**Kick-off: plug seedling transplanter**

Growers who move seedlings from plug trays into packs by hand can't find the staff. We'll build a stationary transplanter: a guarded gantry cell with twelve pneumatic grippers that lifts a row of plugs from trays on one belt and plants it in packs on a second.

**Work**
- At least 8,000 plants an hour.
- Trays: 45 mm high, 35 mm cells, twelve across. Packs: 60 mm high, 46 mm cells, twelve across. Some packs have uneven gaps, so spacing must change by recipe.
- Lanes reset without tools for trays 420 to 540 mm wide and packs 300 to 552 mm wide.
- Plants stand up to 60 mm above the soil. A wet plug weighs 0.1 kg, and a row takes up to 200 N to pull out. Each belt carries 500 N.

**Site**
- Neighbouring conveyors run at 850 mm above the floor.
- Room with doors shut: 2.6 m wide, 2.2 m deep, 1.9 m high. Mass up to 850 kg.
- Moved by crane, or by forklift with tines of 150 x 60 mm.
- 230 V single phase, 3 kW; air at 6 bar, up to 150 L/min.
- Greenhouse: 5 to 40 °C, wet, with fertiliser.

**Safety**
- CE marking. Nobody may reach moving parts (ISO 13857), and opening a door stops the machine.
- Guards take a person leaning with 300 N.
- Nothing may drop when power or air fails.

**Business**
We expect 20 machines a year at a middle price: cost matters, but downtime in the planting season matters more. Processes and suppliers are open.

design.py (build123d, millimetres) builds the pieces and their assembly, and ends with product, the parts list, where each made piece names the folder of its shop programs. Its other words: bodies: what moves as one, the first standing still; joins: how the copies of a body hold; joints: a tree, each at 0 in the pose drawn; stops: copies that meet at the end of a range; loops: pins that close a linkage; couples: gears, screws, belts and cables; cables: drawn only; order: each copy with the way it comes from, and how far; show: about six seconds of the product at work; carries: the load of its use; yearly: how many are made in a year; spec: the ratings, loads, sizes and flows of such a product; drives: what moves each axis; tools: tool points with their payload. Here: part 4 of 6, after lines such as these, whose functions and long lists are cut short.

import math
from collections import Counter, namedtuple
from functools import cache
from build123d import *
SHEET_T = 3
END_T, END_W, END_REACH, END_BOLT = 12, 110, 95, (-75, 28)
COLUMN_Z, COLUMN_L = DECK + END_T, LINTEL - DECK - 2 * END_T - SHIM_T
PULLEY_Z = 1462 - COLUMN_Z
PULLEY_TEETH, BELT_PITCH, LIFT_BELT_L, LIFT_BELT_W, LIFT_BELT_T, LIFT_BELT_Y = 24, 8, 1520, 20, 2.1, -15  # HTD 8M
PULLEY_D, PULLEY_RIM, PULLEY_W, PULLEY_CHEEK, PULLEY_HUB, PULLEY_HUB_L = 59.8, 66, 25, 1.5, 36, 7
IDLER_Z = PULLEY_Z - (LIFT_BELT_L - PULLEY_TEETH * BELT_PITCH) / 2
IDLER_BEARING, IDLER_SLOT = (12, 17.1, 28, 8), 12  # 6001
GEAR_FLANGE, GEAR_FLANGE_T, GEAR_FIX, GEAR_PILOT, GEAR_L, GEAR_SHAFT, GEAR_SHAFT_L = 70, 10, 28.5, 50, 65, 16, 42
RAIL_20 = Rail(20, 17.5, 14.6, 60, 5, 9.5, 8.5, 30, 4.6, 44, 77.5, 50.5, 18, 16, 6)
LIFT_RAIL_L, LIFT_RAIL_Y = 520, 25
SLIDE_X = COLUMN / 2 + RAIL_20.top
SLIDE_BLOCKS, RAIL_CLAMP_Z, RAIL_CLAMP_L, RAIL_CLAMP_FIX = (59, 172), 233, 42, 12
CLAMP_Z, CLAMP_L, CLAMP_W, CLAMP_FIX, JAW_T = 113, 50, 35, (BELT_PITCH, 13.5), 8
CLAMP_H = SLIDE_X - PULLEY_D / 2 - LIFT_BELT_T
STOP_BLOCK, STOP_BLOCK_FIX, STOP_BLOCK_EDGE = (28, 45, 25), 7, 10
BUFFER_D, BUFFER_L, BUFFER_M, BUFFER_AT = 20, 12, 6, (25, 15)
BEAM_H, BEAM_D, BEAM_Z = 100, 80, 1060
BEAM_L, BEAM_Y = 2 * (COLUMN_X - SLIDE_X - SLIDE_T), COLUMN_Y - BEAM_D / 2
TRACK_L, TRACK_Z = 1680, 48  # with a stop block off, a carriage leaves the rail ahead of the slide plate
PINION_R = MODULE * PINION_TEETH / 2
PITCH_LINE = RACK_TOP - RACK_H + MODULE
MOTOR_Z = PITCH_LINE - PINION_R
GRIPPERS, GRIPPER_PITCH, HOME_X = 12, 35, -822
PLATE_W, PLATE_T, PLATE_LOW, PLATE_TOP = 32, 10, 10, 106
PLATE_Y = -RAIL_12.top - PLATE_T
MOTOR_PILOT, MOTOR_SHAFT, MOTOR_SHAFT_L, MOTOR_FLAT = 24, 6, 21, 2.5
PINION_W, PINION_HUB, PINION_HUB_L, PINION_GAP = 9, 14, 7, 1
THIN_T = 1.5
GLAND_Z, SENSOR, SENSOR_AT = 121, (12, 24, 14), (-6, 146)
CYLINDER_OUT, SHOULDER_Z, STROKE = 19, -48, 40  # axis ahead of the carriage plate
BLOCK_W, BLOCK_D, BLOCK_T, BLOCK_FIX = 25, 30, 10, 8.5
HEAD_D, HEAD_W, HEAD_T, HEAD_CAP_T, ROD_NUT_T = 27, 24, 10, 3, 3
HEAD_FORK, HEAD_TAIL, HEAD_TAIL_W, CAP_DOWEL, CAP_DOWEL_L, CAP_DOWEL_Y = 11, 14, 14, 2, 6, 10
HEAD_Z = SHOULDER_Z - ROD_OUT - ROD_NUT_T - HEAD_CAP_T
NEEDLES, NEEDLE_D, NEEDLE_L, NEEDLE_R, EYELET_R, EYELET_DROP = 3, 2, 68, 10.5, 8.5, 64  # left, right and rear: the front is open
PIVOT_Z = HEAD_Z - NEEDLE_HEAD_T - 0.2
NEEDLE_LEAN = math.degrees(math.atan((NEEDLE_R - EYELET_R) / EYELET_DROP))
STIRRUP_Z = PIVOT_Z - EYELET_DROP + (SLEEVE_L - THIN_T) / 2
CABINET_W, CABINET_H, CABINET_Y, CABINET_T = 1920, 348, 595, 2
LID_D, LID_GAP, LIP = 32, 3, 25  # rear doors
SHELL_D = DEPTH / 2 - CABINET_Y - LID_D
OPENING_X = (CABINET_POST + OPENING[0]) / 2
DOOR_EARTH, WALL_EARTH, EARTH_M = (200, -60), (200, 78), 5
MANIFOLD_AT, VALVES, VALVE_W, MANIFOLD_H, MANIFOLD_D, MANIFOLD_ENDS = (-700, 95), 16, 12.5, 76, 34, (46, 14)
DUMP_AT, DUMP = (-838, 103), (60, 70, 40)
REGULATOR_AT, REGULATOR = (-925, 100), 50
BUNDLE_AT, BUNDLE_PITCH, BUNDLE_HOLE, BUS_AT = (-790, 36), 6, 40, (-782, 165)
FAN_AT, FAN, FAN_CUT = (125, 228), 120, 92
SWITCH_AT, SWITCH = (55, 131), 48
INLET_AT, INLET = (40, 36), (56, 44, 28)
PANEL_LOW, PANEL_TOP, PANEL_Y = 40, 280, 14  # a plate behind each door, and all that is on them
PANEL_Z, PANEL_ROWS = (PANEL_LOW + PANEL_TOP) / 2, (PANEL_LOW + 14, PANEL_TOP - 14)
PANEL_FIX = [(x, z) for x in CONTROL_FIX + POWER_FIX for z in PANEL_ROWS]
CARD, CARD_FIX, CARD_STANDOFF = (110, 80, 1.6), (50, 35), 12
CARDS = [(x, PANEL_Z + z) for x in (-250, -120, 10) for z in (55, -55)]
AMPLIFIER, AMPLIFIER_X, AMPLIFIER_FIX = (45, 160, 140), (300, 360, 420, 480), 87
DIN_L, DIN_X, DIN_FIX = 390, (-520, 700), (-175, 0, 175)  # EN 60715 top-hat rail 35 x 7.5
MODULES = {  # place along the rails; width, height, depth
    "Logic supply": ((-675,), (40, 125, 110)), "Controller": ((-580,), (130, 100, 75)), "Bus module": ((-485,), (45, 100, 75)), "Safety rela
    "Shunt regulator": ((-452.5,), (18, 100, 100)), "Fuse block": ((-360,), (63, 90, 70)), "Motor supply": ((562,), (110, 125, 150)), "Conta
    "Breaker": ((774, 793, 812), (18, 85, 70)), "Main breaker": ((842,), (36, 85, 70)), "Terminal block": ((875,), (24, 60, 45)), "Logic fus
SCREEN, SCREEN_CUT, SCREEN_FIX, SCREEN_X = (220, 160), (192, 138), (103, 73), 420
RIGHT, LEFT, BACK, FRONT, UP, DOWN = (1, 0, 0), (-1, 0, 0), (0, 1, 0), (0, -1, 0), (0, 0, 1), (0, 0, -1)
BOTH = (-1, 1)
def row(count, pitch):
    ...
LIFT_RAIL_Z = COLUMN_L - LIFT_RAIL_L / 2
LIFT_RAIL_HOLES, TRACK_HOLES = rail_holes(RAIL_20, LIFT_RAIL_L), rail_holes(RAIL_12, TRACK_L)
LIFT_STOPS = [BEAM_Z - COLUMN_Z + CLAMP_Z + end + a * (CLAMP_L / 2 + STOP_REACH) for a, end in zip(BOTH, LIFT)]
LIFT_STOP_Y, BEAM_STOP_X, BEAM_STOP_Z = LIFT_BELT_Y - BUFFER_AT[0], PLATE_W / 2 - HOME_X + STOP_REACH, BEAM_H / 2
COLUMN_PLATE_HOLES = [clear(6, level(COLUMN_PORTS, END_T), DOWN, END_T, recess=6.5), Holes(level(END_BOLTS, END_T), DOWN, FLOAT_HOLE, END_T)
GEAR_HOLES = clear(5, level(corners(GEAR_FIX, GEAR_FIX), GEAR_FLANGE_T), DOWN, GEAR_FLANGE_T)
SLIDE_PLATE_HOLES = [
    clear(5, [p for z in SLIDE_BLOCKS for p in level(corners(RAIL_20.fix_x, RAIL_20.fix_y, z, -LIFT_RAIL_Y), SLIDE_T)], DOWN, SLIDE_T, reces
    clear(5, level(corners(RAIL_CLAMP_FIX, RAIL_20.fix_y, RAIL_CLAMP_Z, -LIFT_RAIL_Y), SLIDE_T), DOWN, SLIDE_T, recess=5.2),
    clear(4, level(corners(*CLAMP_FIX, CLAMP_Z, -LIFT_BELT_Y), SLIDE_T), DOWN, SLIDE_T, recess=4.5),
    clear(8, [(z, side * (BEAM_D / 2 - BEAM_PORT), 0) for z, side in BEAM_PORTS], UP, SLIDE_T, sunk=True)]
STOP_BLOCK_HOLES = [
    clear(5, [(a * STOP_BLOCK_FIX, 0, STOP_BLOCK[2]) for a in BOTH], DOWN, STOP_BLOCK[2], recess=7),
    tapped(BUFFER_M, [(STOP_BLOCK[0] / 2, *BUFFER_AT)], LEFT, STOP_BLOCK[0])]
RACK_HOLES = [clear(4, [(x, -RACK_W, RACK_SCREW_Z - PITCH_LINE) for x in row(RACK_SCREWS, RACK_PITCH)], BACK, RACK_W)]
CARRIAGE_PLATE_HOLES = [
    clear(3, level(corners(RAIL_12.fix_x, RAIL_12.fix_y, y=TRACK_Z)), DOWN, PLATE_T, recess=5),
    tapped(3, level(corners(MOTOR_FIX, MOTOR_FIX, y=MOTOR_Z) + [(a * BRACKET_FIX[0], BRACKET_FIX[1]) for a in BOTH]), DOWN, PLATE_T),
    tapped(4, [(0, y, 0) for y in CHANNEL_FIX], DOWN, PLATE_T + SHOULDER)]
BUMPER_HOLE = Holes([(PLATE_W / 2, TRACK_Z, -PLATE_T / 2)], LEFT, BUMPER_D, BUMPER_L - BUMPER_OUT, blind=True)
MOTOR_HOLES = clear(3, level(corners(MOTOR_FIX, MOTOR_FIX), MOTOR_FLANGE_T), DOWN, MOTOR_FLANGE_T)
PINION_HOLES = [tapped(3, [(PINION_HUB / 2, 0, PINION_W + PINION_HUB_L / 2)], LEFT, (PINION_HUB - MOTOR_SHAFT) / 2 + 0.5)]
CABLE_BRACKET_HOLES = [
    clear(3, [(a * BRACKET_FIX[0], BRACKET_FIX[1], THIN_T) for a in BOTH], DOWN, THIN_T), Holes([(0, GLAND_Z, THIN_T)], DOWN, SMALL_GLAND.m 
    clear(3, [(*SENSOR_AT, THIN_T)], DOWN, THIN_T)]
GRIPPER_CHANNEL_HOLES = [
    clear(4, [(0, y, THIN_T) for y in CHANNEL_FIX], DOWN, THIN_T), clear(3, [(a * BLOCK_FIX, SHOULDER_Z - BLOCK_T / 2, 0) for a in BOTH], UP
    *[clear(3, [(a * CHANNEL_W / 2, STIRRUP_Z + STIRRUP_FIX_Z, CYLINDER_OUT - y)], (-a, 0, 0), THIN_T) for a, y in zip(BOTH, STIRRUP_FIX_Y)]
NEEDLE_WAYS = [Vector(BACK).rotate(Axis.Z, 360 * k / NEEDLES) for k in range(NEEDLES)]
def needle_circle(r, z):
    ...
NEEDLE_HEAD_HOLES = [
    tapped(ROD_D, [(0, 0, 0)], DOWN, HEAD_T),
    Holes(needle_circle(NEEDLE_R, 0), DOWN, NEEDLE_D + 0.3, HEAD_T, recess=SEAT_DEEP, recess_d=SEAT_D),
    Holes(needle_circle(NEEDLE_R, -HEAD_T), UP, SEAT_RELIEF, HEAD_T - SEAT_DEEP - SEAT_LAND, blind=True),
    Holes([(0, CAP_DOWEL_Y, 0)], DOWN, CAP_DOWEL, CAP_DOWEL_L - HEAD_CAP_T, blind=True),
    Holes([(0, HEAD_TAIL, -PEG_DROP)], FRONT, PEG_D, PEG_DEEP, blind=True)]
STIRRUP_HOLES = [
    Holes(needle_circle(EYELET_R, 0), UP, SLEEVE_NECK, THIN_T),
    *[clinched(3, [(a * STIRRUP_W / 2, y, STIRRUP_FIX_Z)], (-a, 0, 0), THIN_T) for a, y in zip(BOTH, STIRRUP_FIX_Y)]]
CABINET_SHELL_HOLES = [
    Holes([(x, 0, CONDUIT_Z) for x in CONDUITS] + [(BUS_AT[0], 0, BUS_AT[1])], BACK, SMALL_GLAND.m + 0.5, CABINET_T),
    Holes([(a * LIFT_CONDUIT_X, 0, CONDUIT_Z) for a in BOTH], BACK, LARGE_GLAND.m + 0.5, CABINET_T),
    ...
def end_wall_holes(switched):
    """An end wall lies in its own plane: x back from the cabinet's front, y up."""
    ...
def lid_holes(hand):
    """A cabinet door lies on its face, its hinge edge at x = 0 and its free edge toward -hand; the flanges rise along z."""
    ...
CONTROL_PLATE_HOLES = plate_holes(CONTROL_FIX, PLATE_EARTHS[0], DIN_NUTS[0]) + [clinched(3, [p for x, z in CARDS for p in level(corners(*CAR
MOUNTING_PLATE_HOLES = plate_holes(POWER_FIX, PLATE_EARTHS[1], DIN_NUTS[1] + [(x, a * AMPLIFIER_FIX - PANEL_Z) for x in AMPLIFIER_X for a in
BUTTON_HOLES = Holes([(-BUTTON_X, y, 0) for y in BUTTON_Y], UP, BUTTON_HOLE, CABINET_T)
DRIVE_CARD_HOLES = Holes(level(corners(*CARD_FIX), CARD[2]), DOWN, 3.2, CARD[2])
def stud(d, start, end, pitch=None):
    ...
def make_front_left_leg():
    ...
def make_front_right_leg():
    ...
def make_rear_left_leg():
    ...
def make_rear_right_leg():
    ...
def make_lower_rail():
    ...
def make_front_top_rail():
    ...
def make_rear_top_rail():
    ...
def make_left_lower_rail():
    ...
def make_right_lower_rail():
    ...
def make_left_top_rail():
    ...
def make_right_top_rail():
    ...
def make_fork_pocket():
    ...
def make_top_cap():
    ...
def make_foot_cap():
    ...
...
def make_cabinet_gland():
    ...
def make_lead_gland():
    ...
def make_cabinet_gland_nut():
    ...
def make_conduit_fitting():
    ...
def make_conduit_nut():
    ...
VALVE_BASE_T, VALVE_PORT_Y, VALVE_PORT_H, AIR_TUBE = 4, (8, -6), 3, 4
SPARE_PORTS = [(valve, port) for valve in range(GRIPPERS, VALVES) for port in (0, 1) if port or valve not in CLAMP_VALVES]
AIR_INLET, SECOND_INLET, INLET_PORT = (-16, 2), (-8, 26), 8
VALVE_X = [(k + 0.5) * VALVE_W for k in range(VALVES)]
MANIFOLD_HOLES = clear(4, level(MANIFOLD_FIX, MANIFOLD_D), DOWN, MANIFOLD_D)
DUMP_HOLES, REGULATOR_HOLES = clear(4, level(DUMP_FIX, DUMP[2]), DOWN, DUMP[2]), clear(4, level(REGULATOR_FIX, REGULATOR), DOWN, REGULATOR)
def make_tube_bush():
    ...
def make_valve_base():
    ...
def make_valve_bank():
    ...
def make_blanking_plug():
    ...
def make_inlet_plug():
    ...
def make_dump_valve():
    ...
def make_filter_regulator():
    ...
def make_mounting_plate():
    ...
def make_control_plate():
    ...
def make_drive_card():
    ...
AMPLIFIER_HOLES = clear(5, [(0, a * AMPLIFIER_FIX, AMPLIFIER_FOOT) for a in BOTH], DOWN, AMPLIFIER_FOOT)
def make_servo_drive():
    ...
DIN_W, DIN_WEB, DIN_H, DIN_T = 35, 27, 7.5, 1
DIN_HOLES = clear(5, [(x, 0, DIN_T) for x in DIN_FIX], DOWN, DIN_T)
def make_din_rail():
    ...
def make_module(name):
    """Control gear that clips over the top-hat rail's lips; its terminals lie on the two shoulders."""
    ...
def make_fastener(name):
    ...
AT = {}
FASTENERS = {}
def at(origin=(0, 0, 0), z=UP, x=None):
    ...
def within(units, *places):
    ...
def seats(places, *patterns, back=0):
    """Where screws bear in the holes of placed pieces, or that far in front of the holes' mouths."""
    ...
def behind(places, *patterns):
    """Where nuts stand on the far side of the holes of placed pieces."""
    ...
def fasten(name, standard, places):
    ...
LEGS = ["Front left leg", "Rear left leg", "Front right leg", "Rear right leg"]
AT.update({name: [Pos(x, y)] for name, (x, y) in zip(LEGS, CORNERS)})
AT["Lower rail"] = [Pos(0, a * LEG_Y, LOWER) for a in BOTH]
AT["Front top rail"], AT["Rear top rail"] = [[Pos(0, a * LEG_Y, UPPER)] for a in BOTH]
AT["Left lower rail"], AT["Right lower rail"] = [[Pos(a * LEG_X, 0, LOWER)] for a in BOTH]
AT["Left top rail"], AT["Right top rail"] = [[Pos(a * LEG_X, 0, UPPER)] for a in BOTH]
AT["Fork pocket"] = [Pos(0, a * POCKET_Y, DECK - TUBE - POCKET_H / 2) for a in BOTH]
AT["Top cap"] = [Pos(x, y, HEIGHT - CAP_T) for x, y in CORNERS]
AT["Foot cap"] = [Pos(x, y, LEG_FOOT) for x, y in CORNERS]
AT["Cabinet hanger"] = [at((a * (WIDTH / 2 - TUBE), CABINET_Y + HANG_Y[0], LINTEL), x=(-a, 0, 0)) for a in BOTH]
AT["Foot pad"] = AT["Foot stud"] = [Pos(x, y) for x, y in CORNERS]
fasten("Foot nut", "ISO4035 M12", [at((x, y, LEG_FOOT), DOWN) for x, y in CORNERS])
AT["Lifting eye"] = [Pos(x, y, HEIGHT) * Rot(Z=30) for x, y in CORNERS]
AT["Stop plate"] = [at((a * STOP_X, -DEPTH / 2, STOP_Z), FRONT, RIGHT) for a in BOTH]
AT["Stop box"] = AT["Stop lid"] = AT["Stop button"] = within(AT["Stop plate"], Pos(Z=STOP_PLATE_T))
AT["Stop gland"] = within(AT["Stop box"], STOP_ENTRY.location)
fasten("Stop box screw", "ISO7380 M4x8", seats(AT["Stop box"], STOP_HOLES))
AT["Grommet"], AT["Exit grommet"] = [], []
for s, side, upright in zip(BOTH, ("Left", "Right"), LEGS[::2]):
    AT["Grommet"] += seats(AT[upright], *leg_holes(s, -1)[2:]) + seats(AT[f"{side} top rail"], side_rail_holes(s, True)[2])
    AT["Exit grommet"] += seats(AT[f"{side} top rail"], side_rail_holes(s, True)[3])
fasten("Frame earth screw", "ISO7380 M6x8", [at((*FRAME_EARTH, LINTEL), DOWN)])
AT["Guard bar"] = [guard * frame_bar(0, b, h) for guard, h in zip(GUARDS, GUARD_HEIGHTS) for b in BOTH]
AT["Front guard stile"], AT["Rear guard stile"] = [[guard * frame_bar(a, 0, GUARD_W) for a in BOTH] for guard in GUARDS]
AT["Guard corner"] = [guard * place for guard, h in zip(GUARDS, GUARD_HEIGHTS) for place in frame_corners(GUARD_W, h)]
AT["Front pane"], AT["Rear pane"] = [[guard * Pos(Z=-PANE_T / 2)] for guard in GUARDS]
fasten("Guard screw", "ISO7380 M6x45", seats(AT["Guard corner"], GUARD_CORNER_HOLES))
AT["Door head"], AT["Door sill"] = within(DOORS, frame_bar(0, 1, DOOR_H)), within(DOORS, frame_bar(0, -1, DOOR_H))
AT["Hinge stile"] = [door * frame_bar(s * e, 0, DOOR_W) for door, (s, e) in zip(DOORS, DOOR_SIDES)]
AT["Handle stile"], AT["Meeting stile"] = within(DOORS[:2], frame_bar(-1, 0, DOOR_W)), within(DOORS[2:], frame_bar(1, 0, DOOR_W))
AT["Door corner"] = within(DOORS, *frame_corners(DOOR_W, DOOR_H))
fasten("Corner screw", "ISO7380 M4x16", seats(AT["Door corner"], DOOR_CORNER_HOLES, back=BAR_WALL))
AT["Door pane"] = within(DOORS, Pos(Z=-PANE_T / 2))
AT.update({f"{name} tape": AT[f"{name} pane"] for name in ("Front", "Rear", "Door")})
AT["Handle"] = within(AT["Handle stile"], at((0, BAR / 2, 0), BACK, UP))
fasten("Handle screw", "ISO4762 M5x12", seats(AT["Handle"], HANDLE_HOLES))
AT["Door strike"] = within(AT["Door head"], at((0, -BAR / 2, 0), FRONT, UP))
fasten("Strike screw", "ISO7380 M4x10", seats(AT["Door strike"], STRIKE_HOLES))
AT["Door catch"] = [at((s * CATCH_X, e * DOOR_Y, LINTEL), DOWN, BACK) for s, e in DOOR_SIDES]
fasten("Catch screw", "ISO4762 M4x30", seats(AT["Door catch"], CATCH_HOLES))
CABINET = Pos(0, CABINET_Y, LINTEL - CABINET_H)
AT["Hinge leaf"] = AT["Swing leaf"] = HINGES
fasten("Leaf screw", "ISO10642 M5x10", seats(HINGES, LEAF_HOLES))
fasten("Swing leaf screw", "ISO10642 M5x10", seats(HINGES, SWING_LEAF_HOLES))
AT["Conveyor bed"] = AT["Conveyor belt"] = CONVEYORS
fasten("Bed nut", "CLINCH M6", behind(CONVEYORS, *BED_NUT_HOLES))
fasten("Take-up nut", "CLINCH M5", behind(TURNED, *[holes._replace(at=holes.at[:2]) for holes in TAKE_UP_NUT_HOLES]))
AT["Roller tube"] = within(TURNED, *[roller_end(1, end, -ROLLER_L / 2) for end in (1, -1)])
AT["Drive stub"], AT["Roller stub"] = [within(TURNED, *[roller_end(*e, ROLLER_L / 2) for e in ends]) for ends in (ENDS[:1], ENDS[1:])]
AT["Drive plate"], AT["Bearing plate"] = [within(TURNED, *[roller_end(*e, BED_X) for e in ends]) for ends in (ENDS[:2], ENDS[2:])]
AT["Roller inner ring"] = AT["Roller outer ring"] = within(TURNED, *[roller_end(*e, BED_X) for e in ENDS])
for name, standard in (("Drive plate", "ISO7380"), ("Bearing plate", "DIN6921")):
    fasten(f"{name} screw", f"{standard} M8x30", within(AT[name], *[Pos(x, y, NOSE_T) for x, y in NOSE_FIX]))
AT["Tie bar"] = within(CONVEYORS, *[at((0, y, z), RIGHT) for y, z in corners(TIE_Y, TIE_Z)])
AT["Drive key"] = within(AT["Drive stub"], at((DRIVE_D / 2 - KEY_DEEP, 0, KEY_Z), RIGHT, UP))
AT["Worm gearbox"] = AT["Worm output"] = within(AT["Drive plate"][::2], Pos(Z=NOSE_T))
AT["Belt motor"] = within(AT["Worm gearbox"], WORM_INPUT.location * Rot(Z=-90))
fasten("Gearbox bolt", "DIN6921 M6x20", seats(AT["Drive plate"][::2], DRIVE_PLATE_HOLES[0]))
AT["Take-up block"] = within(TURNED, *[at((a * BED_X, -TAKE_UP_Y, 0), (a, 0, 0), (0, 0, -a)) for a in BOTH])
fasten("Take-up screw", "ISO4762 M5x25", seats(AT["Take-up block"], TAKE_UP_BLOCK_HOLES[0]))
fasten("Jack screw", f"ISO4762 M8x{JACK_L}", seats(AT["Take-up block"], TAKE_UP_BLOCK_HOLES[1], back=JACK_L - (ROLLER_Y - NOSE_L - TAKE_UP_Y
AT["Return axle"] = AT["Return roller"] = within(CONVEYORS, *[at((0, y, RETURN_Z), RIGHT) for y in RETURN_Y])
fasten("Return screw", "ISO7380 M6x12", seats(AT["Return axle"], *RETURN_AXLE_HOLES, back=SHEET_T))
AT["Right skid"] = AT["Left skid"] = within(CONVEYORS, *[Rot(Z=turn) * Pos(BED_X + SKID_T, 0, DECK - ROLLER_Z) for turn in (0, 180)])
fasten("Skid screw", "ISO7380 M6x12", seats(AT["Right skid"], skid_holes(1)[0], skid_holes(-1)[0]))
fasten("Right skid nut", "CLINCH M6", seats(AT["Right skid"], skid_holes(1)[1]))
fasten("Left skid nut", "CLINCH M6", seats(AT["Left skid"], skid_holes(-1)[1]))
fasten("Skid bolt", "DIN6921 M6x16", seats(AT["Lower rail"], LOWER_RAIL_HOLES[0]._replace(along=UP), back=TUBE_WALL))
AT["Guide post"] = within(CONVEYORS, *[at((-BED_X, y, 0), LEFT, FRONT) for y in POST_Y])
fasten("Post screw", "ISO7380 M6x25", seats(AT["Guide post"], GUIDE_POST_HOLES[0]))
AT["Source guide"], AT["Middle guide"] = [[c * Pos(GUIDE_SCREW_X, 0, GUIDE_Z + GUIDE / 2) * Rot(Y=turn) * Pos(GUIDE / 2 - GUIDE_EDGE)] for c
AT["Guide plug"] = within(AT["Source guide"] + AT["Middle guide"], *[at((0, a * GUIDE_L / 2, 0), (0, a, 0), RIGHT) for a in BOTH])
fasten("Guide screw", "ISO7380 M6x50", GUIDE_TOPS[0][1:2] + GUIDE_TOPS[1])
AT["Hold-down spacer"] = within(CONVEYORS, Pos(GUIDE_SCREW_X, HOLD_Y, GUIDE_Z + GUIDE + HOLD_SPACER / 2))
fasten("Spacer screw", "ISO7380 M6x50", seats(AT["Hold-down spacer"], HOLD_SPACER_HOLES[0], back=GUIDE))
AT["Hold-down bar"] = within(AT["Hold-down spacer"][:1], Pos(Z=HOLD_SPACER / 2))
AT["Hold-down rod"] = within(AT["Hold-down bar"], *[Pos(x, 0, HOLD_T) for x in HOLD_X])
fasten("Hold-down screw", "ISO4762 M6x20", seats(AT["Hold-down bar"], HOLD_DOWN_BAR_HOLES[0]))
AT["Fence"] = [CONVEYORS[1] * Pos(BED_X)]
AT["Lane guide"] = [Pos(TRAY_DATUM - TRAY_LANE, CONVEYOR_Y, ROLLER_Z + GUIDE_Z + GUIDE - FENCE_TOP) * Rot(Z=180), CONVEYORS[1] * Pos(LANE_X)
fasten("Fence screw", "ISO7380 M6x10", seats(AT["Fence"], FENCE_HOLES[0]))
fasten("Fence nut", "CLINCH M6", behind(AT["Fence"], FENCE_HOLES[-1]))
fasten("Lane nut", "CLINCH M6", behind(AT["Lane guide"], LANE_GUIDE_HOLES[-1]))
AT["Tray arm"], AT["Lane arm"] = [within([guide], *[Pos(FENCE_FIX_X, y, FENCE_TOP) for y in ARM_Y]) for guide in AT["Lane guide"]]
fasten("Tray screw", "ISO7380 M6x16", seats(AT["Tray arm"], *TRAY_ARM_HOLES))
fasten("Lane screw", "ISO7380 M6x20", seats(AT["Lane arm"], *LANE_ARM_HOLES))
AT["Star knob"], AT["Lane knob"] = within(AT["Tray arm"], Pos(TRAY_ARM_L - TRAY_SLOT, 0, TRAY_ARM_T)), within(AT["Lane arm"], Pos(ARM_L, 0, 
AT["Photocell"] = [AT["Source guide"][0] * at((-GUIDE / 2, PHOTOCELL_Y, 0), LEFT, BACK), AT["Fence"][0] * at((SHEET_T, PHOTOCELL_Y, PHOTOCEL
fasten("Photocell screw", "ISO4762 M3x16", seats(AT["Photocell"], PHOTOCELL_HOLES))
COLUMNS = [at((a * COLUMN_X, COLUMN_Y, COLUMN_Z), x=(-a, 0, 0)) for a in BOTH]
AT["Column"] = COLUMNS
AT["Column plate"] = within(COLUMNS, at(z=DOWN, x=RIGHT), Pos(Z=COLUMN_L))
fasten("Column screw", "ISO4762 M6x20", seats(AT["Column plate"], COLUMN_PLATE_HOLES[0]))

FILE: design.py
AT["Column shim"] = within(COLUMNS, Pos(Z=COLUMN_L + END_T))
fasten("Column bolt", "DIN6921 M6x20", seats(AT["Column plate"], COLUMN_PLATE_HOLES[1]._replace(along=UP), back=END_T))
AT["Lift rail"] = within(COLUMNS, at((C_OUT, LIFT_RAIL_Y, LIFT_RAIL_Z), RIGHT, UP))
fasten("Lift rail screw", "ISO4762 M5x20", seats(AT["Lift rail"], LIFT_RAIL_HOLES))
AT["Lift gearbox"] = AT["Lift shaft"] = within(COLUMNS, at((0, -C_OUT, PULLEY_Z), FRONT, RIGHT))
AT["Lift motor"] = within(AT["Lift gearbox"], Pos(Z=GEAR_L) * Rot(Z=90))
fasten("Lift gearbox screw", "ISO4762 M5x20", seats(AT["Lift gearbox"], GEAR_HOLES))
AT["Lift pulley"], AT["Idler pulley"] = [within(COLUMNS, at((0, LIFT_BELT_Y - PULLEY_W / 2, z), BACK, RIGHT)) for z in (PULLEY_Z, IDLER_Z)]
fasten("Pulley set screw", "ISO4026 M4x8", seats(AT["Lift pulley"], PULLEY_HOLES))
AT["Idler inner ring"] = AT["Idler outer ring"] = within(AT["Idler pulley"], at((0, 0, IDLER_BEARING[3]), DOWN), Pos(Z=PULLEY_W - IDLER_BEARING[3]))
AT["Idler spacer"], AT["Idler bush"] = within(AT["Idler pulley"], Pos(Z=IDLER_BEARING[3])), within(AT["Idler pulley"], Pos(Z=-BUSH_L))
fasten("Idler bolt", "ISO4762 M12x60", within(AT["Idler pulley"], Pos(Z=PULLEY_W)))
fasten("Idler washer", "ISO7089 M12", within(COLUMNS, at((0, -C_OUT, IDLER_Z), FRONT)))
fasten("Idler nut", "ISO4032 M12", within(AT["Idler washer"], Pos(Z=2.5)))
AT["Lift belt"] = within(COLUMNS, at((0, LIFT_BELT_Y, (PULLEY_Z + IDLER_Z) / 2), BACK, UP))
AT["Slide plate"] = SLIDES = within(COLUMNS, at((SLIDE_X, 0, BEAM_Z - COLUMN_Z), RIGHT, UP))
AT["Lift block"] = within(SLIDES, *[Pos(z, -LIFT_RAIL_Y, -RAIL_20.top) for z in SLIDE_BLOCKS])
AT["Rail clamp"] = within(SLIDES, Pos(RAIL_CLAMP_Z, -LIFT_RAIL_Y, -RAIL_20.top))
AT["Belt clamp"] = within(SLIDES, Pos(CLAMP_Z, -LIFT_BELT_Y, -CLAMP_H))
AT["Belt jaw"] = within(AT["Belt clamp"], Pos(Z=-LIFT_BELT_T - JAW_T))
fasten("Lift block screw", "ISO4762 M5x12", seats(SLIDES, *SLIDE_PLATE_HOLES[:2]))
fasten("Belt clamp screw", "ISO4762 M4x60", seats(SLIDES, SLIDE_PLATE_HOLES[2]))
fasten("Beam screw", "ISO10642 M8x30", seats(SLIDES, SLIDE_PLATE_HOLES[3]))

# Beam; the first four stops are the lift's, the last two the carriages'
BEAM = Pos(0, BEAM_Y, BEAM_Z)
AT["Beam"] = [BEAM]
AT["Stop block"] = within(COLUMNS, *[at((C_OUT, LIFT_STOP_Y, z), RIGHT, DOWN) for z in LIFT_STOPS]) + [BEAM * at((a * BEAM_STOP_X, 0, BEAM_STOP_Z), FRONT, LEFT) for a in BOTH]
AT["Buffer"] = [place * at((a * STOP_BLOCK[0] / 2, *BUFFER_AT), (a, 0, 0)) for place, a in zip(AT["Stop block"], BOTH * 3)]
fasten("Stop block screw", "ISO4762 M5x25", seats(AT["Stop block"], STOP_BLOCK_HOLES[0]))
AT["Carriage rail"] = [BEAM * at((0, 0, TRACK_Z), FRONT, RIGHT)]
fasten("Rail screw", "ISO4762 M3x10", seats(AT["Carriage rail"], TRACK_HOLES))
AT["Rack"] = [BEAM * Pos(Z=PITCH_LINE)]
fasten("Rack screw", "ISO7380 M4x16", seats(AT["Rack"], *RACK_HOLES))

# Carriages and grippers
GRIPPER_X = [HOME_X + k * GRIPPER_PITCH for k in range(GRIPPERS)]
FACES = [BEAM * at((x, PLATE_Y, 0), FRONT, RIGHT) for x in GRIPPER_X]
UPRIGHTS = [BEAM * Pos(x, PLATE_Y - CYLINDER_OUT) for x in GRIPPER_X]
SHAFTS = [face * Pos(0, MOTOR_Z) * Rot(Z=90 + math.degrees(x % TOOTH_PITCH / PINION_R)) for face, x in zip(FACES, GRIPPER_X)]
AT["Carriage plate"] = AT["Cable bracket"] = AT["Gripper channel"] = FACES
AT["Carriage block"] = within(FACES, Pos(0, TRACK_Z, PLATE_Y))
AT["Bumper"] = seats(FACES, BUMPER_HOLE)
fasten("Carriage block screw", "ISO4762 M3x8", seats(FACES, CARRIAGE_PLATE_HOLES[0]))
AT["Carriage motor"], AT["Motor shaft"] = within(FACES, Pos(0, MOTOR_Z)), SHAFTS
fasten("Motor screw", "ISO4762 M3x12", seats(AT["Carriage motor"], MOTOR_HOLES))
AT["Pinion"] = within(SHAFTS, Pos(Z=PLATE_Y + PINION_GAP))

fasten("Pinion set screw", "ISO4026 M3x4", seats(AT["Pinion"], *PINION_HOLES, back=MOTOR_FLAT + 4 - PINION_HUB / 2))
fasten("Bracket screw", "ISO7380 M3x8", seats(FACES, CABLE_BRACKET_HOLES[0]))
AT["Carriage gland"], AT["Carriage gland nut"] = within(FACES, at((0, GLAND_Z, 0), DOWN, RIGHT)), within(FACES, Pos(0, GLAND_Z, THIN_T))
AT["Home sensor"] = within(FACES, Pos(*SENSOR_AT, THIN_T))
fasten("Sensor screw", "ISO4762 M3x20", seats(AT["Home sensor"], SENSOR_HOLES))
fasten("Sensor nut", "ISO10511 M3", behind(FACES, CABLE_BRACKET_HOLES[2]))
AT["Home magnet"] = within(FACES, at((PLATE_W / 2 - THIN_T, SENSOR_AT[1], THIN_T + SENSOR[2] / 2), LEFT))
fasten("Channel screw", "ISO7380 M4x10", seats(FACES, GRIPPER_CHANNEL_HOLES[0]))
fasten("Cylinder block screw", "ISO7380 M3x8", seats(FACES, GRIPPER_CHANNEL_HOLES[1]))
fasten("Stirrup screw", "ISO7380 M3x5", seats(FACES, *GRIPPER_CHANNEL_HOLES[2:]))
AT["Cylinder block"] = AT["Cylinder"] = AT["Piston rod"] = within(UPRIGHTS, Pos(Z=SHOULDER_Z))
AT["Nose nut"] = within(AT["Cylinder"], at((0, 0, -BLOCK_T), DOWN, RIGHT))
AT["Air fitting"] = seats(AT["Cylinder"], PORTS)
fasten("Rod nut", "ISO4035 M6", within(UPRIGHTS, Pos(Z=HEAD_Z + HEAD_CAP_T)))
AT["Head cap"] = AT["Needle head"] = within(UPRIGHTS, Pos(Z=HEAD_Z))
fasten("Cap dowel", f"ISO2338 {CAP_DOWEL}x{CAP_DOWEL_L}", within(AT["Needle head"], Pos(0, CAP_DOWEL_Y, HEAD_CAP_T - CAP_DOWEL_L)))
AT["Guide peg"] = seats(AT["Needle head"], NEEDLE_HEAD_HOLES[-1])
AT["Needle"] = within(UPRIGHTS, *[at(pivot, x=way) * Rot(Y=NEEDLE_LEAN) for pivot, way in zip(needle_circle(NEEDLE_R, PIVOT_Z), NEEDLE_WAYS)])
AT["Stirrup"] = within(UPRIGHTS, Pos(Z=STIRRUP_Z))
AT["Needle sleeve"] = within(AT["Stirrup"], *[Pos(p) for p in STIRRUP_HOLES[0].at])
fasten("Stirrup nut", "CLINCH M3", behind(AT["Stirrup"], *STIRRUP_HOLES[1:]))


# Cabinet
def on_front(x, z):
    return CABINET * at((x, 0, z), FRONT, RIGHT)


AT["Cabinet shell"] = [CABINET]
fasten("Cabinet bolt", "DIN6921 M6x12", seats([CABINET], CABINET_SHELL_HOLES[3]))
fasten("Shell nut", "CLINCH M4", behind([CABINET], CABINET_SHELL_HOLES[-1]))
AT["Switch wall"], AT["Outlet wall"] = [[CABINET * at((x, 0, 0), RIGHT, BACK)] for x in (CABINET_W / 2 - CABINET_T, -CABINET_W / 2)]
AT["Filter fan"], AT["Main switch"], AT["Mains inlet"] = [within(AT["Switch wall"], Pos(*spot, CABINET_T)) for spot in (FAN_AT, SWITCH_AT, INLET_AT)]
AT["Switch knob"] = within(AT["Main switch"], Pos(Z=BEZEL_T) * Rot(Z=90))
AT["Outlet filter"] = within(AT["Outlet wall"], at((*FAN_AT, 0), DOWN, LEFT))
LIDS = [CABINET * at((a * CABINET_W / 2, SHELL_D + LID_D, CABINET_H / 2), FRONT, RIGHT) for a in (1, -1)]
AT["Panel door"], AT["Plain door"] = LIDS[:1], LIDS[1:]
AT["Cabinet post"] = [CABINET * at((x, SHELL_D, CABINET_H / 2), FRONT, RIGHT) for x in row(3, 2 * OPENING_X)]
AT["Door collar"] = [CABINET * at((a * OPENING_X, SHELL_D, CABINET_H / 2), BACK, LEFT) for a in (1, -1)]
AT["Door gasket"] = [door * Pos(a * (OPENING_X - CABINET_W / 2), 0, CABINET_T) for door, a in zip(LIDS, (1, -1))]
AT["Panel stop"], AT["Reset button"] = [[place] for place in seats(LIDS[:1], BUTTON_HOLES)]
AT["Button nut"] = behind(LIDS[:1], BUTTON_HOLES)
fasten("Wall nut", "CLINCH M5", behind(AT["Switch wall"], end_wall_holes(True)[0]) + seats(AT["Outlet wall"], end_wall_holes(False)[0]))
fasten("Switch wall nut", "CLINCH M4", behind(AT["Switch wall"], end_wall_holes(True)[1]))
fasten("Outlet wall nut", "CLINCH M4", seats(AT["Outlet wall"], end_wall_holes(False)[1]))
fasten("Screen nut", "CLINCH M4", behind(LIDS[:1], lid_holes(1)[-1]))
fasten("Door nut", "CLINCH M5", [place for door, a in zip(LIDS, (1, -1)) for place in behind([door], lid_holes(a)[0])])
AT["Touch panel"] = within(LIDS[:1], at((-SCREEN_X, 0, 0), DOWN, LEFT))
fasten("Bezel screw", "ISO7380 M4x10", [place for name, holes in (
    ("Filter fan", FAN_HOLES), ("Outlet filter", FAN_HOLES), ("Main switch", SWITCH_HOLES), ("Mains inlet", INLET_HOLES), ("Touch panel", SCREEN_HOLES)) for place in seats(AT[name], holes)])
AT["Lock barrel"] = AT["Lock spindle"] = [door * Pos(lid_holes(a)[1].at[0]) * Rot(Z=-90 * a) for door, a in zip(LIDS, (1, -1))]
AT["Lock nut"], AT["Lock tongue"] = within(AT["Lock barrel"], Pos(Z=CABINET_T)), within(AT["Lock barrel"], Pos(Z=LID_D + CABINET_T))
fasten("Door earth stud", f"STUD M{EARTH_M}x12", [door * Pos(lid_holes(a)[2].at[0]) for door, a in zip(LIDS, (1, -1))])
fasten("Door earth nut", f"ISO4032 M{EARTH_M}", within(AT["Door earth stud"], Pos(Z=CABINET_T)))
AT["Cabinet gland"], AT["Conduit fitting"] = seats([CABINET], CABINET_SHELL_HOLES[0]), seats([CABINET], *CABINET_SHELL_HOLES[1:3])
AT["Lead gland"] = behind(AT["Outlet wall"], end_wall_holes(False)[-1]) + seats(AT["Switch wall"], end_wall_holes(True)[-1])
AT["Cabinet gland nut"], AT["Conduit nut"] = [within(places, at((0, 0, -CABINET_T), DOWN)) for places in (AT["Cabinet gland"] + AT["Lead gland"], AT["Conduit fitting"])]
AT["Tube bush"] = [on_front(*BUNDLE_AT)]
AT["Valve base"] = AT["Valve bank"] = [on_front(*MANIFOLD_AT)]
AT["Blanking plug"] = within(AT["Valve bank"], *[Pos(VALVE_X[valve], VALVE_PORT_Y[port], MANIFOLD_D) for valve, port in SPARE_PORTS])
AT["Inlet plug"] = within(AT["Valve base"], Pos(*SECOND_INLET, MANIFOLD_D))
AT["Dump valve"], AT["Filter regulator"] = [on_front(*DUMP_AT)], [on_front(*REGULATOR_AT)]
fasten("Manifold screw", "ISO4762 M4x40", seats(AT["Valve base"], MANIFOLD_HOLES))
fasten("Dump valve screw", "ISO4762 M4x45", seats(AT["Dump valve"], DUMP_HOLES))
fasten("Regulator screw", "ISO4762 M4x55", seats(AT["Filter regulator"], REGULATOR_HOLES))
fasten("Plate standoff", f"STANDOFF M6x{PANEL_Y}", [CABINET * at((x, 0, z), BACK) for x, z in PANEL_FIX])
PANEL = CABINET * at((0, PANEL_Y, 0), BACK, RIGHT)
AT["Control plate"] = AT["Mounting plate"] = [PANEL]
fasten("Plate screw", "ISO7380 M6x12", seats([PANEL], CONTROL_PLATE_HOLES[0], MOUNTING_PLATE_HOLES[0]))
fasten("Control nut", "CLINCH M5", behind([PANEL], CONTROL_PLATE_HOLES[1]))
fasten("Panel nut", "CLINCH M5", behind([PANEL], MOUNTING_PLATE_HOLES[1]))
fasten("Earth stud", f"STUD M{EARTH_M}x12", seats([PANEL], CONTROL_PLATE_HOLES[2], MOUNTING_PLATE_HOLES[2], back=-SHEET_T) + within(AT["Switch wall"], at((*WALL_EARTH, CABINET_T), DOWN)))
fasten("Earth nut", f"ISO4032 M{EARTH_M}", [place * Pos(Z=t) for place, t in zip(AT["Earth stud"], (SHEET_T, SHEET_T, CABINET_T))])
AT["Drive card"] = [PANEL * Pos(x, -z, CARD_STANDOFF) for x, z in CARDS]
fasten("Card standoff", f"STANDOFF M3x{CARD_STANDOFF}", seats([PANEL], CONTROL_PLATE_HOLES[3], back=-SHEET_T))
fasten("Card screw", "ISO7380 M3x8", seats(AT["Drive card"], DRIVE_CARD_HOLES))
AT["Servo drive"] = [PANEL * Pos(x, -PANEL_Z, SHEET_T) for x in AMPLIFIER_X]
AT["DIN rail"] = [PANEL * Pos(x, -PANEL_Z, SHEET_T) for x in DIN_X]
fasten("Panel screw", "ISO7380 M5x8", seats(AT["DIN rail"], DIN_HOLES) + seats(AT["Servo drive"], AMPLIFIER_HOLES))
AT.update({name: [PANEL * Pos(x, -PANEL_Z, SHEET_T + DIN_H) for x in xs] for name, (xs, _) in MODULES.items()})


def placed(name, piece):
    return [place * piece for place in AT[name]]


if __name__ == "__main__":
    assembly = Compound(children=[
        *placed("Front left leg", make_front_left_leg()),  # Front left leg
        *placed("Rear left leg", make_rear_left_leg()),  # Rear left leg
        *placed("Front right leg", make_front_right_leg()),  # Front right leg
        *placed("Rear right leg", make_rear_right_leg()),  # Rear right leg
        *placed("Lower rail", make_lower_rail()),  # Lower rail
        *placed("Front top rail", make_front_top_rail()),  # Front top rail
        *placed("Rear top rail", make_rear_top_rail()),  # Rear top rail
        *placed("Left lower rail", make_left_lower_rail()),  # Left lower rail
        *placed("Right lower rail", make_right_lower_rail()),  # Right lower rail
        *placed("Left top rail", make_left_top_rail()),  # Left top rail
        *placed("Right top rail", make_right_top_rail()),  # Right top rail
        *placed("Fork pocket", make_fork_pocket()),  # Fork pocket
        *placed("Top cap", make_top_cap()),  # Top cap
        *placed("Foot cap", make_foot_cap()),  # Foot cap
        *placed("Cabinet hanger", make_cabinet_hanger()),  # Cabinet hanger
        *placed("Foot pad", make_foot_pad()),  # Foot pad
        *placed("Foot stud", make_foot_stud()),  # Foot stud
        *placed("Foot nut", make_fastener(FASTENERS["Foot nut"])),  # Foot nut
        *placed("Lifting eye", make_lifting_eye()),  # Lifting eye
        *placed("Stop plate", make_stop_plate()),  # Stop plate
        *placed("Stop box", make_stop_box()),  # Stop box
        *placed("Stop lid", make_stop_lid()),  # Stop lid
        *placed("Stop button", make_stop_button()),  # Stop button
        *placed("Stop gland", make_stop_gland()),  # Stop gland
        *placed("Stop box screw", make_fastener(FASTENERS["Stop box screw"])),  # Stop box screw
        *placed("Grommet", make_grommet()),  # Grommet
        *placed("Exit grommet", make_exit_grommet()),  # Exit grommet
        *placed("Frame earth screw", make_fastener(FASTENERS["Frame earth screw"])),  # Frame earth screw
        *placed("Guard bar", make_guard_bar()),  # Guard bar
        *placed("Front guard stile", make_front_guard_stile()),  # Front guard stile
        *placed("Rear guard stile", make_rear_guard_stile()),  # Rear guard stile
        *placed("Guard corner", make_guard_corner()),  # Guard corner
        *placed("Front pane", make_front_pane()),  # Front pane
        *placed("Rear pane", make_rear_pane()),  # Rear pane
        *placed("Guard screw", make_fastener(FASTENERS["Guard screw"])),  # Guard screw
        *placed("Door head", make_door_head()),  # Door head
        *placed("Door sill", make_door_sill()),  # Door sill
        *placed("Hinge stile", make_hinge_stile()),  # Hinge stile
        *placed("Handle stile", make_handle_stile()),  # Handle stile
        *placed("Meeting stile", make_meeting_stile()),  # Meeting stile
        *placed("Door corner", make_door_corner()),  # Door corner
        *placed("Corner screw", make_fastener(FASTENERS["Corner screw"])),  # Corner screw
        *placed("Door pane", make_door_pane()),  # Door pane
        *placed("Front tape", make_front_tape()),  # Front tape
        *placed("Rear tape", make_rear_tape()),  # Rear tape
        *placed("Door tape", make_door_tape()),  # Door tape
        *placed("Handle", make_handle()),  # Handle
        *placed("Handle screw", make_fastener(FASTENERS["Handle screw"])),  # Handle screw
        *placed("Door strike", make_door_strike()),  # Door strike
        *placed("Strike screw", make_fastener(FASTENERS["Strike screw"])),  # Strike screw
        *placed("Door catch", make_door_catch()),  # Door catch
        *placed("Catch screw", make_fastener(FASTENERS["Catch screw"])),  # Catch screw
        *placed("Hinge leaf", make_hinge_leaf()),  # Hinge leaf
        *placed("Swing leaf", make_swing_leaf()),  # Swing leaf
        *placed("Leaf screw", make_fastener(FASTENERS["Leaf screw"])),  # Leaf screw
        *placed("Swing leaf screw", make_fastener(FASTENERS["Swing leaf screw"])),  # Swing leaf screw
        *placed("Conveyor bed", make_conveyor_bed()),  # Conveyor bed
        *placed("Conveyor belt", make_conveyor_belt()),  # Conveyor belt
        *placed("Bed nut", make_fastener(FASTENERS["Bed nut"])),  # Bed nut
        *placed("Take-up nut", make_fastener(FASTENERS["Take-up nut"])),  # Take-up nut
        *placed("Roller tube", make_roller_tube()),  # Roller tube
        *placed("Drive stub", make_drive_stub()),  # Drive stub
        *placed("Roller stub", make_roller_stub()),  # Roller stub
        *placed("Drive plate", make_drive_plate()),  # Drive plate
        *placed("Bearing plate", make_bearing_plate()),  # Bearing plate
        *placed("Roller inner ring", make_roller_inner_ring()),  # Roller inner ring
        *placed("Roller outer ring", make_roller_outer_ring()),  # Roller outer ring
        *placed("Drive plate screw", make_fastener(FASTENERS["Drive plate screw"])),  # Drive plate screw
        *placed("Bearing plate screw", make_fastener(FASTENERS["Bearing plate screw"])),  # Bearing plate screw
        *placed("Tie bar", make_tie_bar()),  # Tie bar
        *placed("Drive key", make_drive_key()),  # Drive key
        *placed("Worm gearbox", make_worm_gearbox()),  # Worm gearbox
        *placed("Worm output", make_worm_output()),  # Worm output
        *placed("Belt motor", make_belt_motor()),  # Belt motor
        *placed("Gearbox bolt", make_fastener(FASTENERS["Gearbox bolt"])),  # Gearbox bolt
        *placed("Take-up block", make_take_up_block()),  # Take-up block
        *placed("Take-up screw", make_fastener(FASTENERS["Take-up screw"])),  # Take-up screw
        *placed("Jack screw", make_fastener(FASTENERS["Jack screw"])),  # Jack screw
        *placed("Return axle", make_return_axle()),  # Return axle
        *placed("Return roller", make_return_roller()),  # Return roller
        *placed("Return screw", make_fastener(FASTENERS["Return screw"])),  # Return screw
        *placed("Right skid", make_right_skid()),  # Right skid
        *placed("Left skid", make_left_skid()),  # Left skid
        *placed("Skid screw", make_fastener(FASTENERS["Skid screw"])),  # Skid screw
        *placed("Right skid nut", make_fastener(FASTENERS["Right skid nut"])),  # Right skid nut
        *placed("Left skid nut", make_fastener(FASTENERS["Left skid nut"])),  # Left skid nut
        *placed("Skid bolt", make_fastener(FASTENERS["Skid bolt"])),  # Skid bolt
        *placed("Guide post", make_guide_post()),  # Guide post
        *placed("Post screw", make_fastener(FASTENERS["Post screw"])),  # Post screw
        *placed("Source guide", make_source_guide()),  # Source guide
        *placed("Middle guide", make_middle_guide()),  # Middle guide
        *placed("Guide plug", make_guide_plug()),  # Guide plug
        *placed("Guide screw", make_fastener(FASTENERS["Guide screw"])),  # Guide screw
        *placed("Hold-down spacer", make_hold_down_spacer()),  # Hold-down spacer
        *placed("Spacer screw", make_fastener(FASTENERS["Spacer screw"])),  # Spacer screw
        *placed("Hold-down bar", make_hold_down_bar()),  # Hold-down bar
        *placed("Hold-down rod", make_hold_down_rod()),  # Hold-down rod
        *placed("Star knob", make_star_knob()),  # Star knob
        *placed("Hold-down screw", make_fastener(FASTENERS["Hold-down screw"])),  # Hold-down screw
        *placed("Fence", make_fence()),  # Fence
        *placed("Lane guide", make_lane_guide()),  # Lane guide
        *placed("Fence screw", make_fastener(FASTENERS["Fence screw"])),  # Fence screw
        *placed("Fence nut", make_fastener(FASTENERS["Fence nut"])),  # Fence nut
        *placed("Lane nut", make_fastener(FASTENERS["Lane nut"])),  # Lane nut
        *placed("Lane arm", make_lane_arm()),  # Lane arm
        *placed("Lane screw", make_fastener(FASTENERS["Lane screw"])),  # Lane screw
        *placed("Lane knob", make_lane_knob()),  # Lane knob
        *placed("Tray arm", make_tray_arm()),  # Tray arm
        *placed("Tray screw", make_fastener(FASTENERS["Tray screw"])),  # Tray screw
        *placed("Photocell", make_photocell()),  # Photocell
        *placed("Photocell screw", make_fastener(FASTENERS["Photocell screw"])),  # Photocell screw
        *placed("Column", make_column()),  # Column
        *placed("Column plate", make_column_plate()),  # Column plate
        *placed("Column screw", make_fastener(FASTENERS["Column screw"])),  # Column screw
        *placed("Column shim", make_column_shim()),  # Column shim
        *placed("Column bolt", make_fastener(FASTENERS["Column bolt"])),  # Column bolt
        *placed("Lift rail", make_lift_rail()),  # Lift rail
        *placed("Lift rail screw", make_fastener(FASTENERS["Lift rail screw"])),  # Lift rail screw
        *placed("Lift gearbox", make_lift_gearbox()),  # Lift gearbox
        *placed("Lift shaft", make_lift_shaft()),  # Lift shaft
        *placed("Lift motor", make_lift_motor()),  # Lift motor
        *placed("Lift gearbox screw", make_fastener(FASTENERS["Lift gearbox screw"])),  # Lift gearbox screw
        *placed("Lift pulley", make_lift_pulley()),  # Lift pulley
        *placed("Idler pulley", make_idler_pulley()),  # Idler pulley
        *placed("Pulley set screw", make_fastener(FASTENERS["Pulley set screw"])),  # Pulley set screw
        *placed("Idler inner ring", make_idler_inner_ring()),  # Idler inner ring
        *placed("Idler outer ring", make_idler_outer_ring()),  # Idler outer ring
        *placed("Idler spacer", make_idler_spacer()),  # Idler spacer
        *placed("Idler bush", make_idler_bush()),  # Idler bush
        *placed("Idler bolt", make_fastener(FASTENERS["Idler bolt"])),  # Idler bolt
        *placed("Idler washer", make_fastener(FASTENERS["Idler washer"])),  # Idler washer
        *placed("Idler nut", make_fastener(FASTENERS["Idler nut"])),  # Idler nut
        *placed("Lift belt", make_lift_belt()),  # Lift belt
        *placed("Slide plate", make_slide_plate()),  # Slide plate
        *placed("Lift block", make_lift_block()),  # Lift block
        *placed("Rail clamp", make_rail_clamp()),  # Rail clamp
        *placed("Belt clamp", make_belt_clamp()),  # Belt clamp
        *placed("Belt jaw", make_belt_jaw()),  # Belt jaw
        *placed("Lift block screw", make_fastener(FASTENERS["Lift block screw"])),  # Lift block screw
        *placed("Belt clamp screw", make_fastener(FASTENERS["Belt clamp screw"])),  # Belt clamp screw
        *placed("Beam screw", make_fastener(FASTENERS["Beam screw"])),  # Beam screw
        *placed("Beam", make_beam()),  # Beam
        *placed("Stop block", make_stop_block()),  # Stop block
        *placed("Buffer", make_buffer()),  # Buffer
        *placed("Stop block screw", make_fastener(FASTENERS["Stop block screw"])),  # Stop block screw
        *placed("Carriage rail", make_carriage_rail()),  # Carriage rail
        *placed("Rail screw", make_fastener(FASTENERS["Rail screw"])),  # Rail screw
        *placed("Rack", make_rack()),  # Rack
        *placed("Rack screw", make_fastener(FASTENERS["Rack screw"])),  # Rack screw

        *placed("Carriage plate", make_carriage_plate()),  # Carriage plate
        *placed("Bumper", make_bumper()),  # Bumper
        *placed("Cable bracket", make_cable_bracket()),  # Cable bracket
        *placed("Gripper channel", make_gripper_channel()),  # Gripper channel
        *placed("Carriage block", make_carriage_block()),  # Carriage block
        *placed("Carriage block screw", make_fastener(FASTENERS["Carriage block screw"])),  # Carriage block screw
        *placed("Carriage motor", make_carriage_motor()),  # Carriage motor
        *placed("Motor shaft", make_motor_shaft()),  # Motor shaft
        *placed("Motor screw", make_fastener(FASTENERS["Motor screw"])),  # Motor screw
        *placed("Pinion", make_pinion()),  # Pinion
        *placed("Pinion set screw", make_fastener(FASTENERS["Pinion set screw"])),  # Pinion set screw
        *placed("Bracket screw", make_fastener(FASTENERS["Bracket screw"])),  # Bracket screw
        *placed("Carriage gland", make_carriage_gland()),  # Carriage gland
        *placed("Carriage gland nut", make_carriage_gland_nut()),  # Carriage gland nut
        *placed("Home sensor", make_home_sensor()),  # Home sensor
        *placed("Sensor screw", make_fastener(FASTENERS["Sensor screw"])),  # Sensor screw
        *placed("Sensor nut", make_fastener(FASTENERS["Sensor nut"])),  # Sensor nut
        *placed("Home magnet", make_home_magnet()),  # Home magnet
        *placed("Channel screw", make_fastener(FASTENERS["Channel screw"])),  # Channel screw
        *placed("Cylinder block screw", make_fastener(FASTENERS["Cylinder block screw"])),  # Cylinder block screw
        *placed("Stirrup screw", make_fastener(FASTENERS["Stirrup screw"])),  # Stirrup screw
        *placed("Cylinder block", make_cylinder_block()),  # Cylinder block
        *placed("Cylinder", make_cylinder()),  # Cylinder
        *placed("Piston rod", make_piston_rod()),  # Piston rod
        *placed("Nose nut", make_nose_nut()),  # Nose nut
        *placed("Air fitting", make_air_fitting()),  # Air fitting
        *placed("Rod nut", make_fastener(FASTENERS["Rod nut"])),  # Rod nut
        *placed("Head cap", make_head_cap()),  # Head cap
        *placed("Needle head", make_needle_head()),  # Needle head
        *placed("Cap dowel", make_fastener(FASTENERS["Cap dowel"])),  # Cap dowel
        *placed("Guide peg", make_guide_peg()),  # Guide peg
        *placed("Needle", make_needle()),  # Needle
        *placed("Stirrup", make_stirrup()),  # Stirrup
        *placed("Stirrup nut", make_fastener(FASTENERS["Stirrup nut"])),  # Stirrup nut
        *placed("Needle sleeve", make_needle_sleeve()),  # Needle sleeve
        *placed("Cabinet shell", make_cabinet_shell()),  # Cabinet shell
        *placed("Cabinet bolt", make_fastener(FASTENERS["Cabinet bolt"])),  # Cabinet bolt
        *placed("Shell nut", make_fastener(FASTENERS["Shell nut"])),  # Shell nut
        *placed("Switch wall", make_switch_wall()),  # Switch wall
        *placed("Outlet wall", make_outlet_wall()),  # Outlet wall
        *placed("Cabinet post", make_cabinet_post()),  # Cabinet post
        *placed("Door collar", make_door_collar()),  # Door collar
        *placed("Filter fan", make_filter_fan()),  # Filter fan
        *placed("Main switch", make_main_switch()),  # Main switch
        *placed("Mains inlet", make_mains_inlet()),  # Mains inlet
        *placed("Switch knob", make_switch_knob()),  # Switch knob
        *placed("Outlet filter", make_outlet_filter()),  # Outlet filter
        *placed("Panel door", make_panel_door()),  # Panel door
        *placed("Plain door", make_plain_door()),  # Plain door
        *placed("Wall nut", make_fastener(FASTENERS["Wall nut"])),  # Wall nut
        *placed("Switch wall nut", make_fastener(FASTENERS["Switch wall nut"])),  # Switch wall nut
        *placed("Outlet wall nut", make_fastener(FASTENERS["Outlet wall nut"])),  # Outlet wall nut
        *placed("Screen nut", make_fastener(FASTENERS["Screen nut"])),  # Screen nut
        *placed("Door nut", make_fastener(FASTENERS["Door nut"])),  # Door nut
        *placed("Touch panel", make_touch_panel()),  # Touch panel
        *placed("Panel stop", make_panel_stop()),  # Panel stop
        *placed("Reset button", make_reset_button()),  # Reset button
        *placed("Button nut", make_lock_nut()),  # Button nut
        *placed("Door gasket", make_door_gasket()),  # Door gasket
        *placed("Bezel screw", make_fastener(FASTENERS["Bezel screw"])),  # Bezel screw
        *placed("Lock barrel", make_lock_barrel()),  # Lock barrel
        *placed("Lock spindle", make_lock_spindle()),  # Lock spindle
        *placed("Lock nut", make_lock_nut()),  # Lock nut
        *placed("Lock tongue", make_lock_tongue()),  # Lock tongue
        *placed("Door earth stud", make_fastener(FASTENERS["Door earth stud"])),  # Door earth stud
        *placed("Door earth nut", make_fastener(FASTENERS["Door earth nut"])),  # Door earth nut
        *placed("Cabinet gland", make_cabinet_gland()),  # Cabinet gland
        *placed("Conduit fitting", make_conduit_fitting()),  # Conduit fitting
        *placed("Lead gland", make_lead_gland()),  # Lead gland
        *placed("Cabinet gland nut", make_cabinet_gland_nut()),  # Cabinet gland nut
        *placed("Conduit nut", make_conduit_nut()),  # Conduit nut
        *placed("Tube bush", make_tube_bush()),  # Tube bush
        *placed("Valve base", make_valve_base()),  # Valve base
        *placed("Valve bank", make_valve_bank()),  # Valve bank
        *placed("Blanking plug", make_blanking_plug()),  # Blanking plug
        *placed("Inlet plug", make_inlet_plug()),  # Inlet plug
        *placed("Dump valve", make_dump_valve()),  # Dump valve
        *placed("Filter regulator", make_filter_regulator()),  # Filter regulator
        *placed("Manifold screw", make_fastener(FASTENERS["Manifold screw"])),  # Manifold screw
        *placed("Dump valve screw", make_fastener(FASTENERS["Dump valve screw"])),  # Dump valve screw
        *placed("Regulator screw", make_fastener(FASTENERS["Regulator screw"])),  # Regulator screw
        *placed("Plate standoff", make_fastener(FASTENERS["Plate standoff"])),  # Plate standoff
        *placed("Mounting plate", make_mounting_plate()),  # Mounting plate
        *placed("Control plate", make_control_plate()),  # Control plate
        *placed("Control nut", make_fastener(FASTENERS["Control nut"])),  # Control nut
        *placed("Plate screw", make_fastener(FASTENERS["Plate screw"])),  # Plate screw
        *placed("Panel nut", make_fastener(FASTENERS["Panel nut"])),  # Panel nut
        *placed("Earth stud", make_fastener(FASTENERS["Earth stud"])),  # Earth stud
        *placed("Earth nut", make_fastener(FASTENERS["Earth nut"])),  # Earth nut
        *placed("Drive card", make_drive_card()),  # Drive card
        *placed("Card standoff", make_fastener(FASTENERS["Card standoff"])),  # Card standoff
        *placed("Card screw", make_fastener(FASTENERS["Card screw"])),  # Card screw
        *placed("Servo drive", make_servo_drive()),  # Servo drive
        *placed("DIN rail", make_din_rail()),  # DIN rail
        *placed("Panel screw", make_fastener(FASTENERS["Panel screw"])),  # Panel screw
        *placed("Logic supply", make_module("Logic supply")),  # Logic supply
        *placed("Controller", make_module("Controller")),  # Controller
        *placed("Bus module", make_module("Bus module")),  # Bus module
        *placed("Safety relay", make_module("Safety relay")),  # Safety relay
        *placed("Shunt regulator", make_module("Shunt regulator")),  # Shunt regulator
        *placed("Fuse block", make_module("Fuse block")),  # Fuse block
        *placed("Motor supply", make_module("Motor supply")),  # Motor supply
        *placed("Contactor", make_module("Contactor")),  # Contactor
        *placed("Mains filter", make_module("Mains filter")),  # Mains filter
        *placed("Breaker", make_module("Breaker")),  # Breaker
        *placed("Main breaker", make_module("Main breaker")),  # Main breaker
        *placed("Terminal block", make_module("Terminal block")),  # Terminal block
        *placed("Logic fuse block", make_module("Logic fuse block")),  # Logic fuse block
    ])


# The product

def copies(name, unit=0, units=1):
    """The copies of a piece, or those that belong to one of several equal units."""
    each = len(AT[name]) // units
    return [f"{name}-{k + 1}" for k in range(unit * each, (unit + 1) * each)]


def all_of(names, unit=0, units=1):
    return [copy for name in names for copy in copies(name, unit, units)]


def place_of(copy):
    name, _, number = copy.rpartition("-")
    return AT[name][int(number) - 1]


def point(place, local=(0, 0, 0)):
    return [round(v, 3) for v in (place * Pos(local)).position]


def way(place, local=UP):
    return [round(v, 6) for v in (place * Pos(local)).position - place.position]


def made(names, material, finish):
    return {name: {"folder": name.lower().replace(" ", "_").replace("-", "_"), "material": material, "finish": finish} for name in names}


def bought(what, material, finish, grams, **more):
    return {"bought": what, "material": material, "finish": finish, "grams": grams, **more}


def standard_part(standard):
    if not standard.startswith("DIN6921"):
        return {"bought": standard, "finish": "zinc steel"}
    m, length = map(int, standard.split(" M")[1].split("x"))
    grams = round(0.0062 * m * m * (length + 3.5 * m))
    return bought(f"hex flange bolt M{m} x {length}, class 8.8, zinc plated, DIN 6921", "steel, class 8.8", "zinc steel", grams, threads=stud(m, -2, -length))


RAILS = ["Lower rail", "Front top rail", "Rear top rail", "Left lower rail", "Right lower rail", "Left top rail", "Right top rail"]
WELDED = LEGS + RAILS + ["Fork pocket", "Top cap", "Foot cap", "Stop plate", "Cabinet hanger"]
BARS = ["Guard bar", "Front guard stile", "Rear guard stile", "Door head", "Door sill", "Hinge stile", "Meeting stile", "Handle stile"]
FOOT, STOP, HINGE, LOCK = "machine foot with stud M12 x 80 and 60 mm pad, 500 kg", "emergency stop button, 2 NC, in a 68 mm box with cable gland", "aluminium butt hinge 48 x 55 with a stop at 100 degrees", "quarter-turn cabinet lock M22"
BELT_DRIVE = "servo gearmotor 230 V 400 W with encoder and size 40 worm gearbox 20:1, hollow shaft 18, 19 N m"
LIFT_DRIVE = "servo gearmotor 230 V 400 W with brake, absolute encoder and planetary gearbox 10:1, 12 N m"
CARRIAGE_DRIVE = "dc servo gearmotor 26 mm, 24 V 40 W with indexed encoder and planetary gearbox 5.3:1, 0.27 N m"
CYLINDER = "round air cylinder ISO 6432 16 x 40, double acting, 121 N at 6 bar"
RETURN, VALVE_ISLAND, ISOLATOR = "conveyor roller 30 x 624 on ball bearings, axle tapped M6", "valve manifold, sixteen 5/2 solenoid valves 24 V 0.5 W with exhaust throttles and bus node", "main switch 2-pole 230 V 25 A, lockable"
PIECES = {
    **made(WELDED, "mild steel S235", "#41454c paint"),
    **made(BARS + ["Source guide", "Middle guide", "Column", "Beam"], "aluminium 6063-T6", "aluminium"),
    **made(["Front pane", "Rear pane", "Door pane"], "PC", "clear"),
    **made(["Conveyor bed", "Fence", "Mounting plate", "Control plate"], "galvanised steel DX51D", "zinc steel"),
    **made(["Lane guide"], "aluminium 5052-H32", "aluminium"),
    **made(["Roller tube", "Roller stub", "Drive stub", "Right skid", "Left skid", "Tie bar", "Take-up block", "Belt jaw"], "mild steel S235", "zinc steel"),
    **made(["Idler spacer", "Idler bush"], "free-cutting steel 11SMnPb30", "zinc steel"),
    **made(["Bearing plate", "Drive plate", "Guide post", "Hold-down spacer", "Lane arm", "Tray arm", "Column plate", "Belt clamp", "Slide plate", "Stop block", "Carriage plate", "Cylinder block", "Needle head"], "aluminium 6061-T6", "aluminium"),
    **made(["Hold-down bar", "Hold-down rod", "Column shim", "Cable bracket", "Gripper channel", "Stirrup", "Head cap", "Needle sleeve"], "stainless steel 304", "stainless steel"),
    **made(["Needle"], "stainless spring steel 301", "stainless steel"),
    **made(["Rack", "Pinion"], "steel C45", "blackened steel"),  # run in grease
    **made(["Cabinet shell", "Switch wall", "Outlet wall", "Cabinet post", "Panel door", "Plain door"], "steel DC01", "#b4b6b9 paint"),
    **made(["Door collar"], "mild steel S235", "#b4b6b9 paint"),
    **made(["Drive card"], "FR4", "green"),
    **{name: standard_part(standard) for name, standard in FASTENERS.items()},  # thread-locker on set screws, jack screws and all that rides on the beam
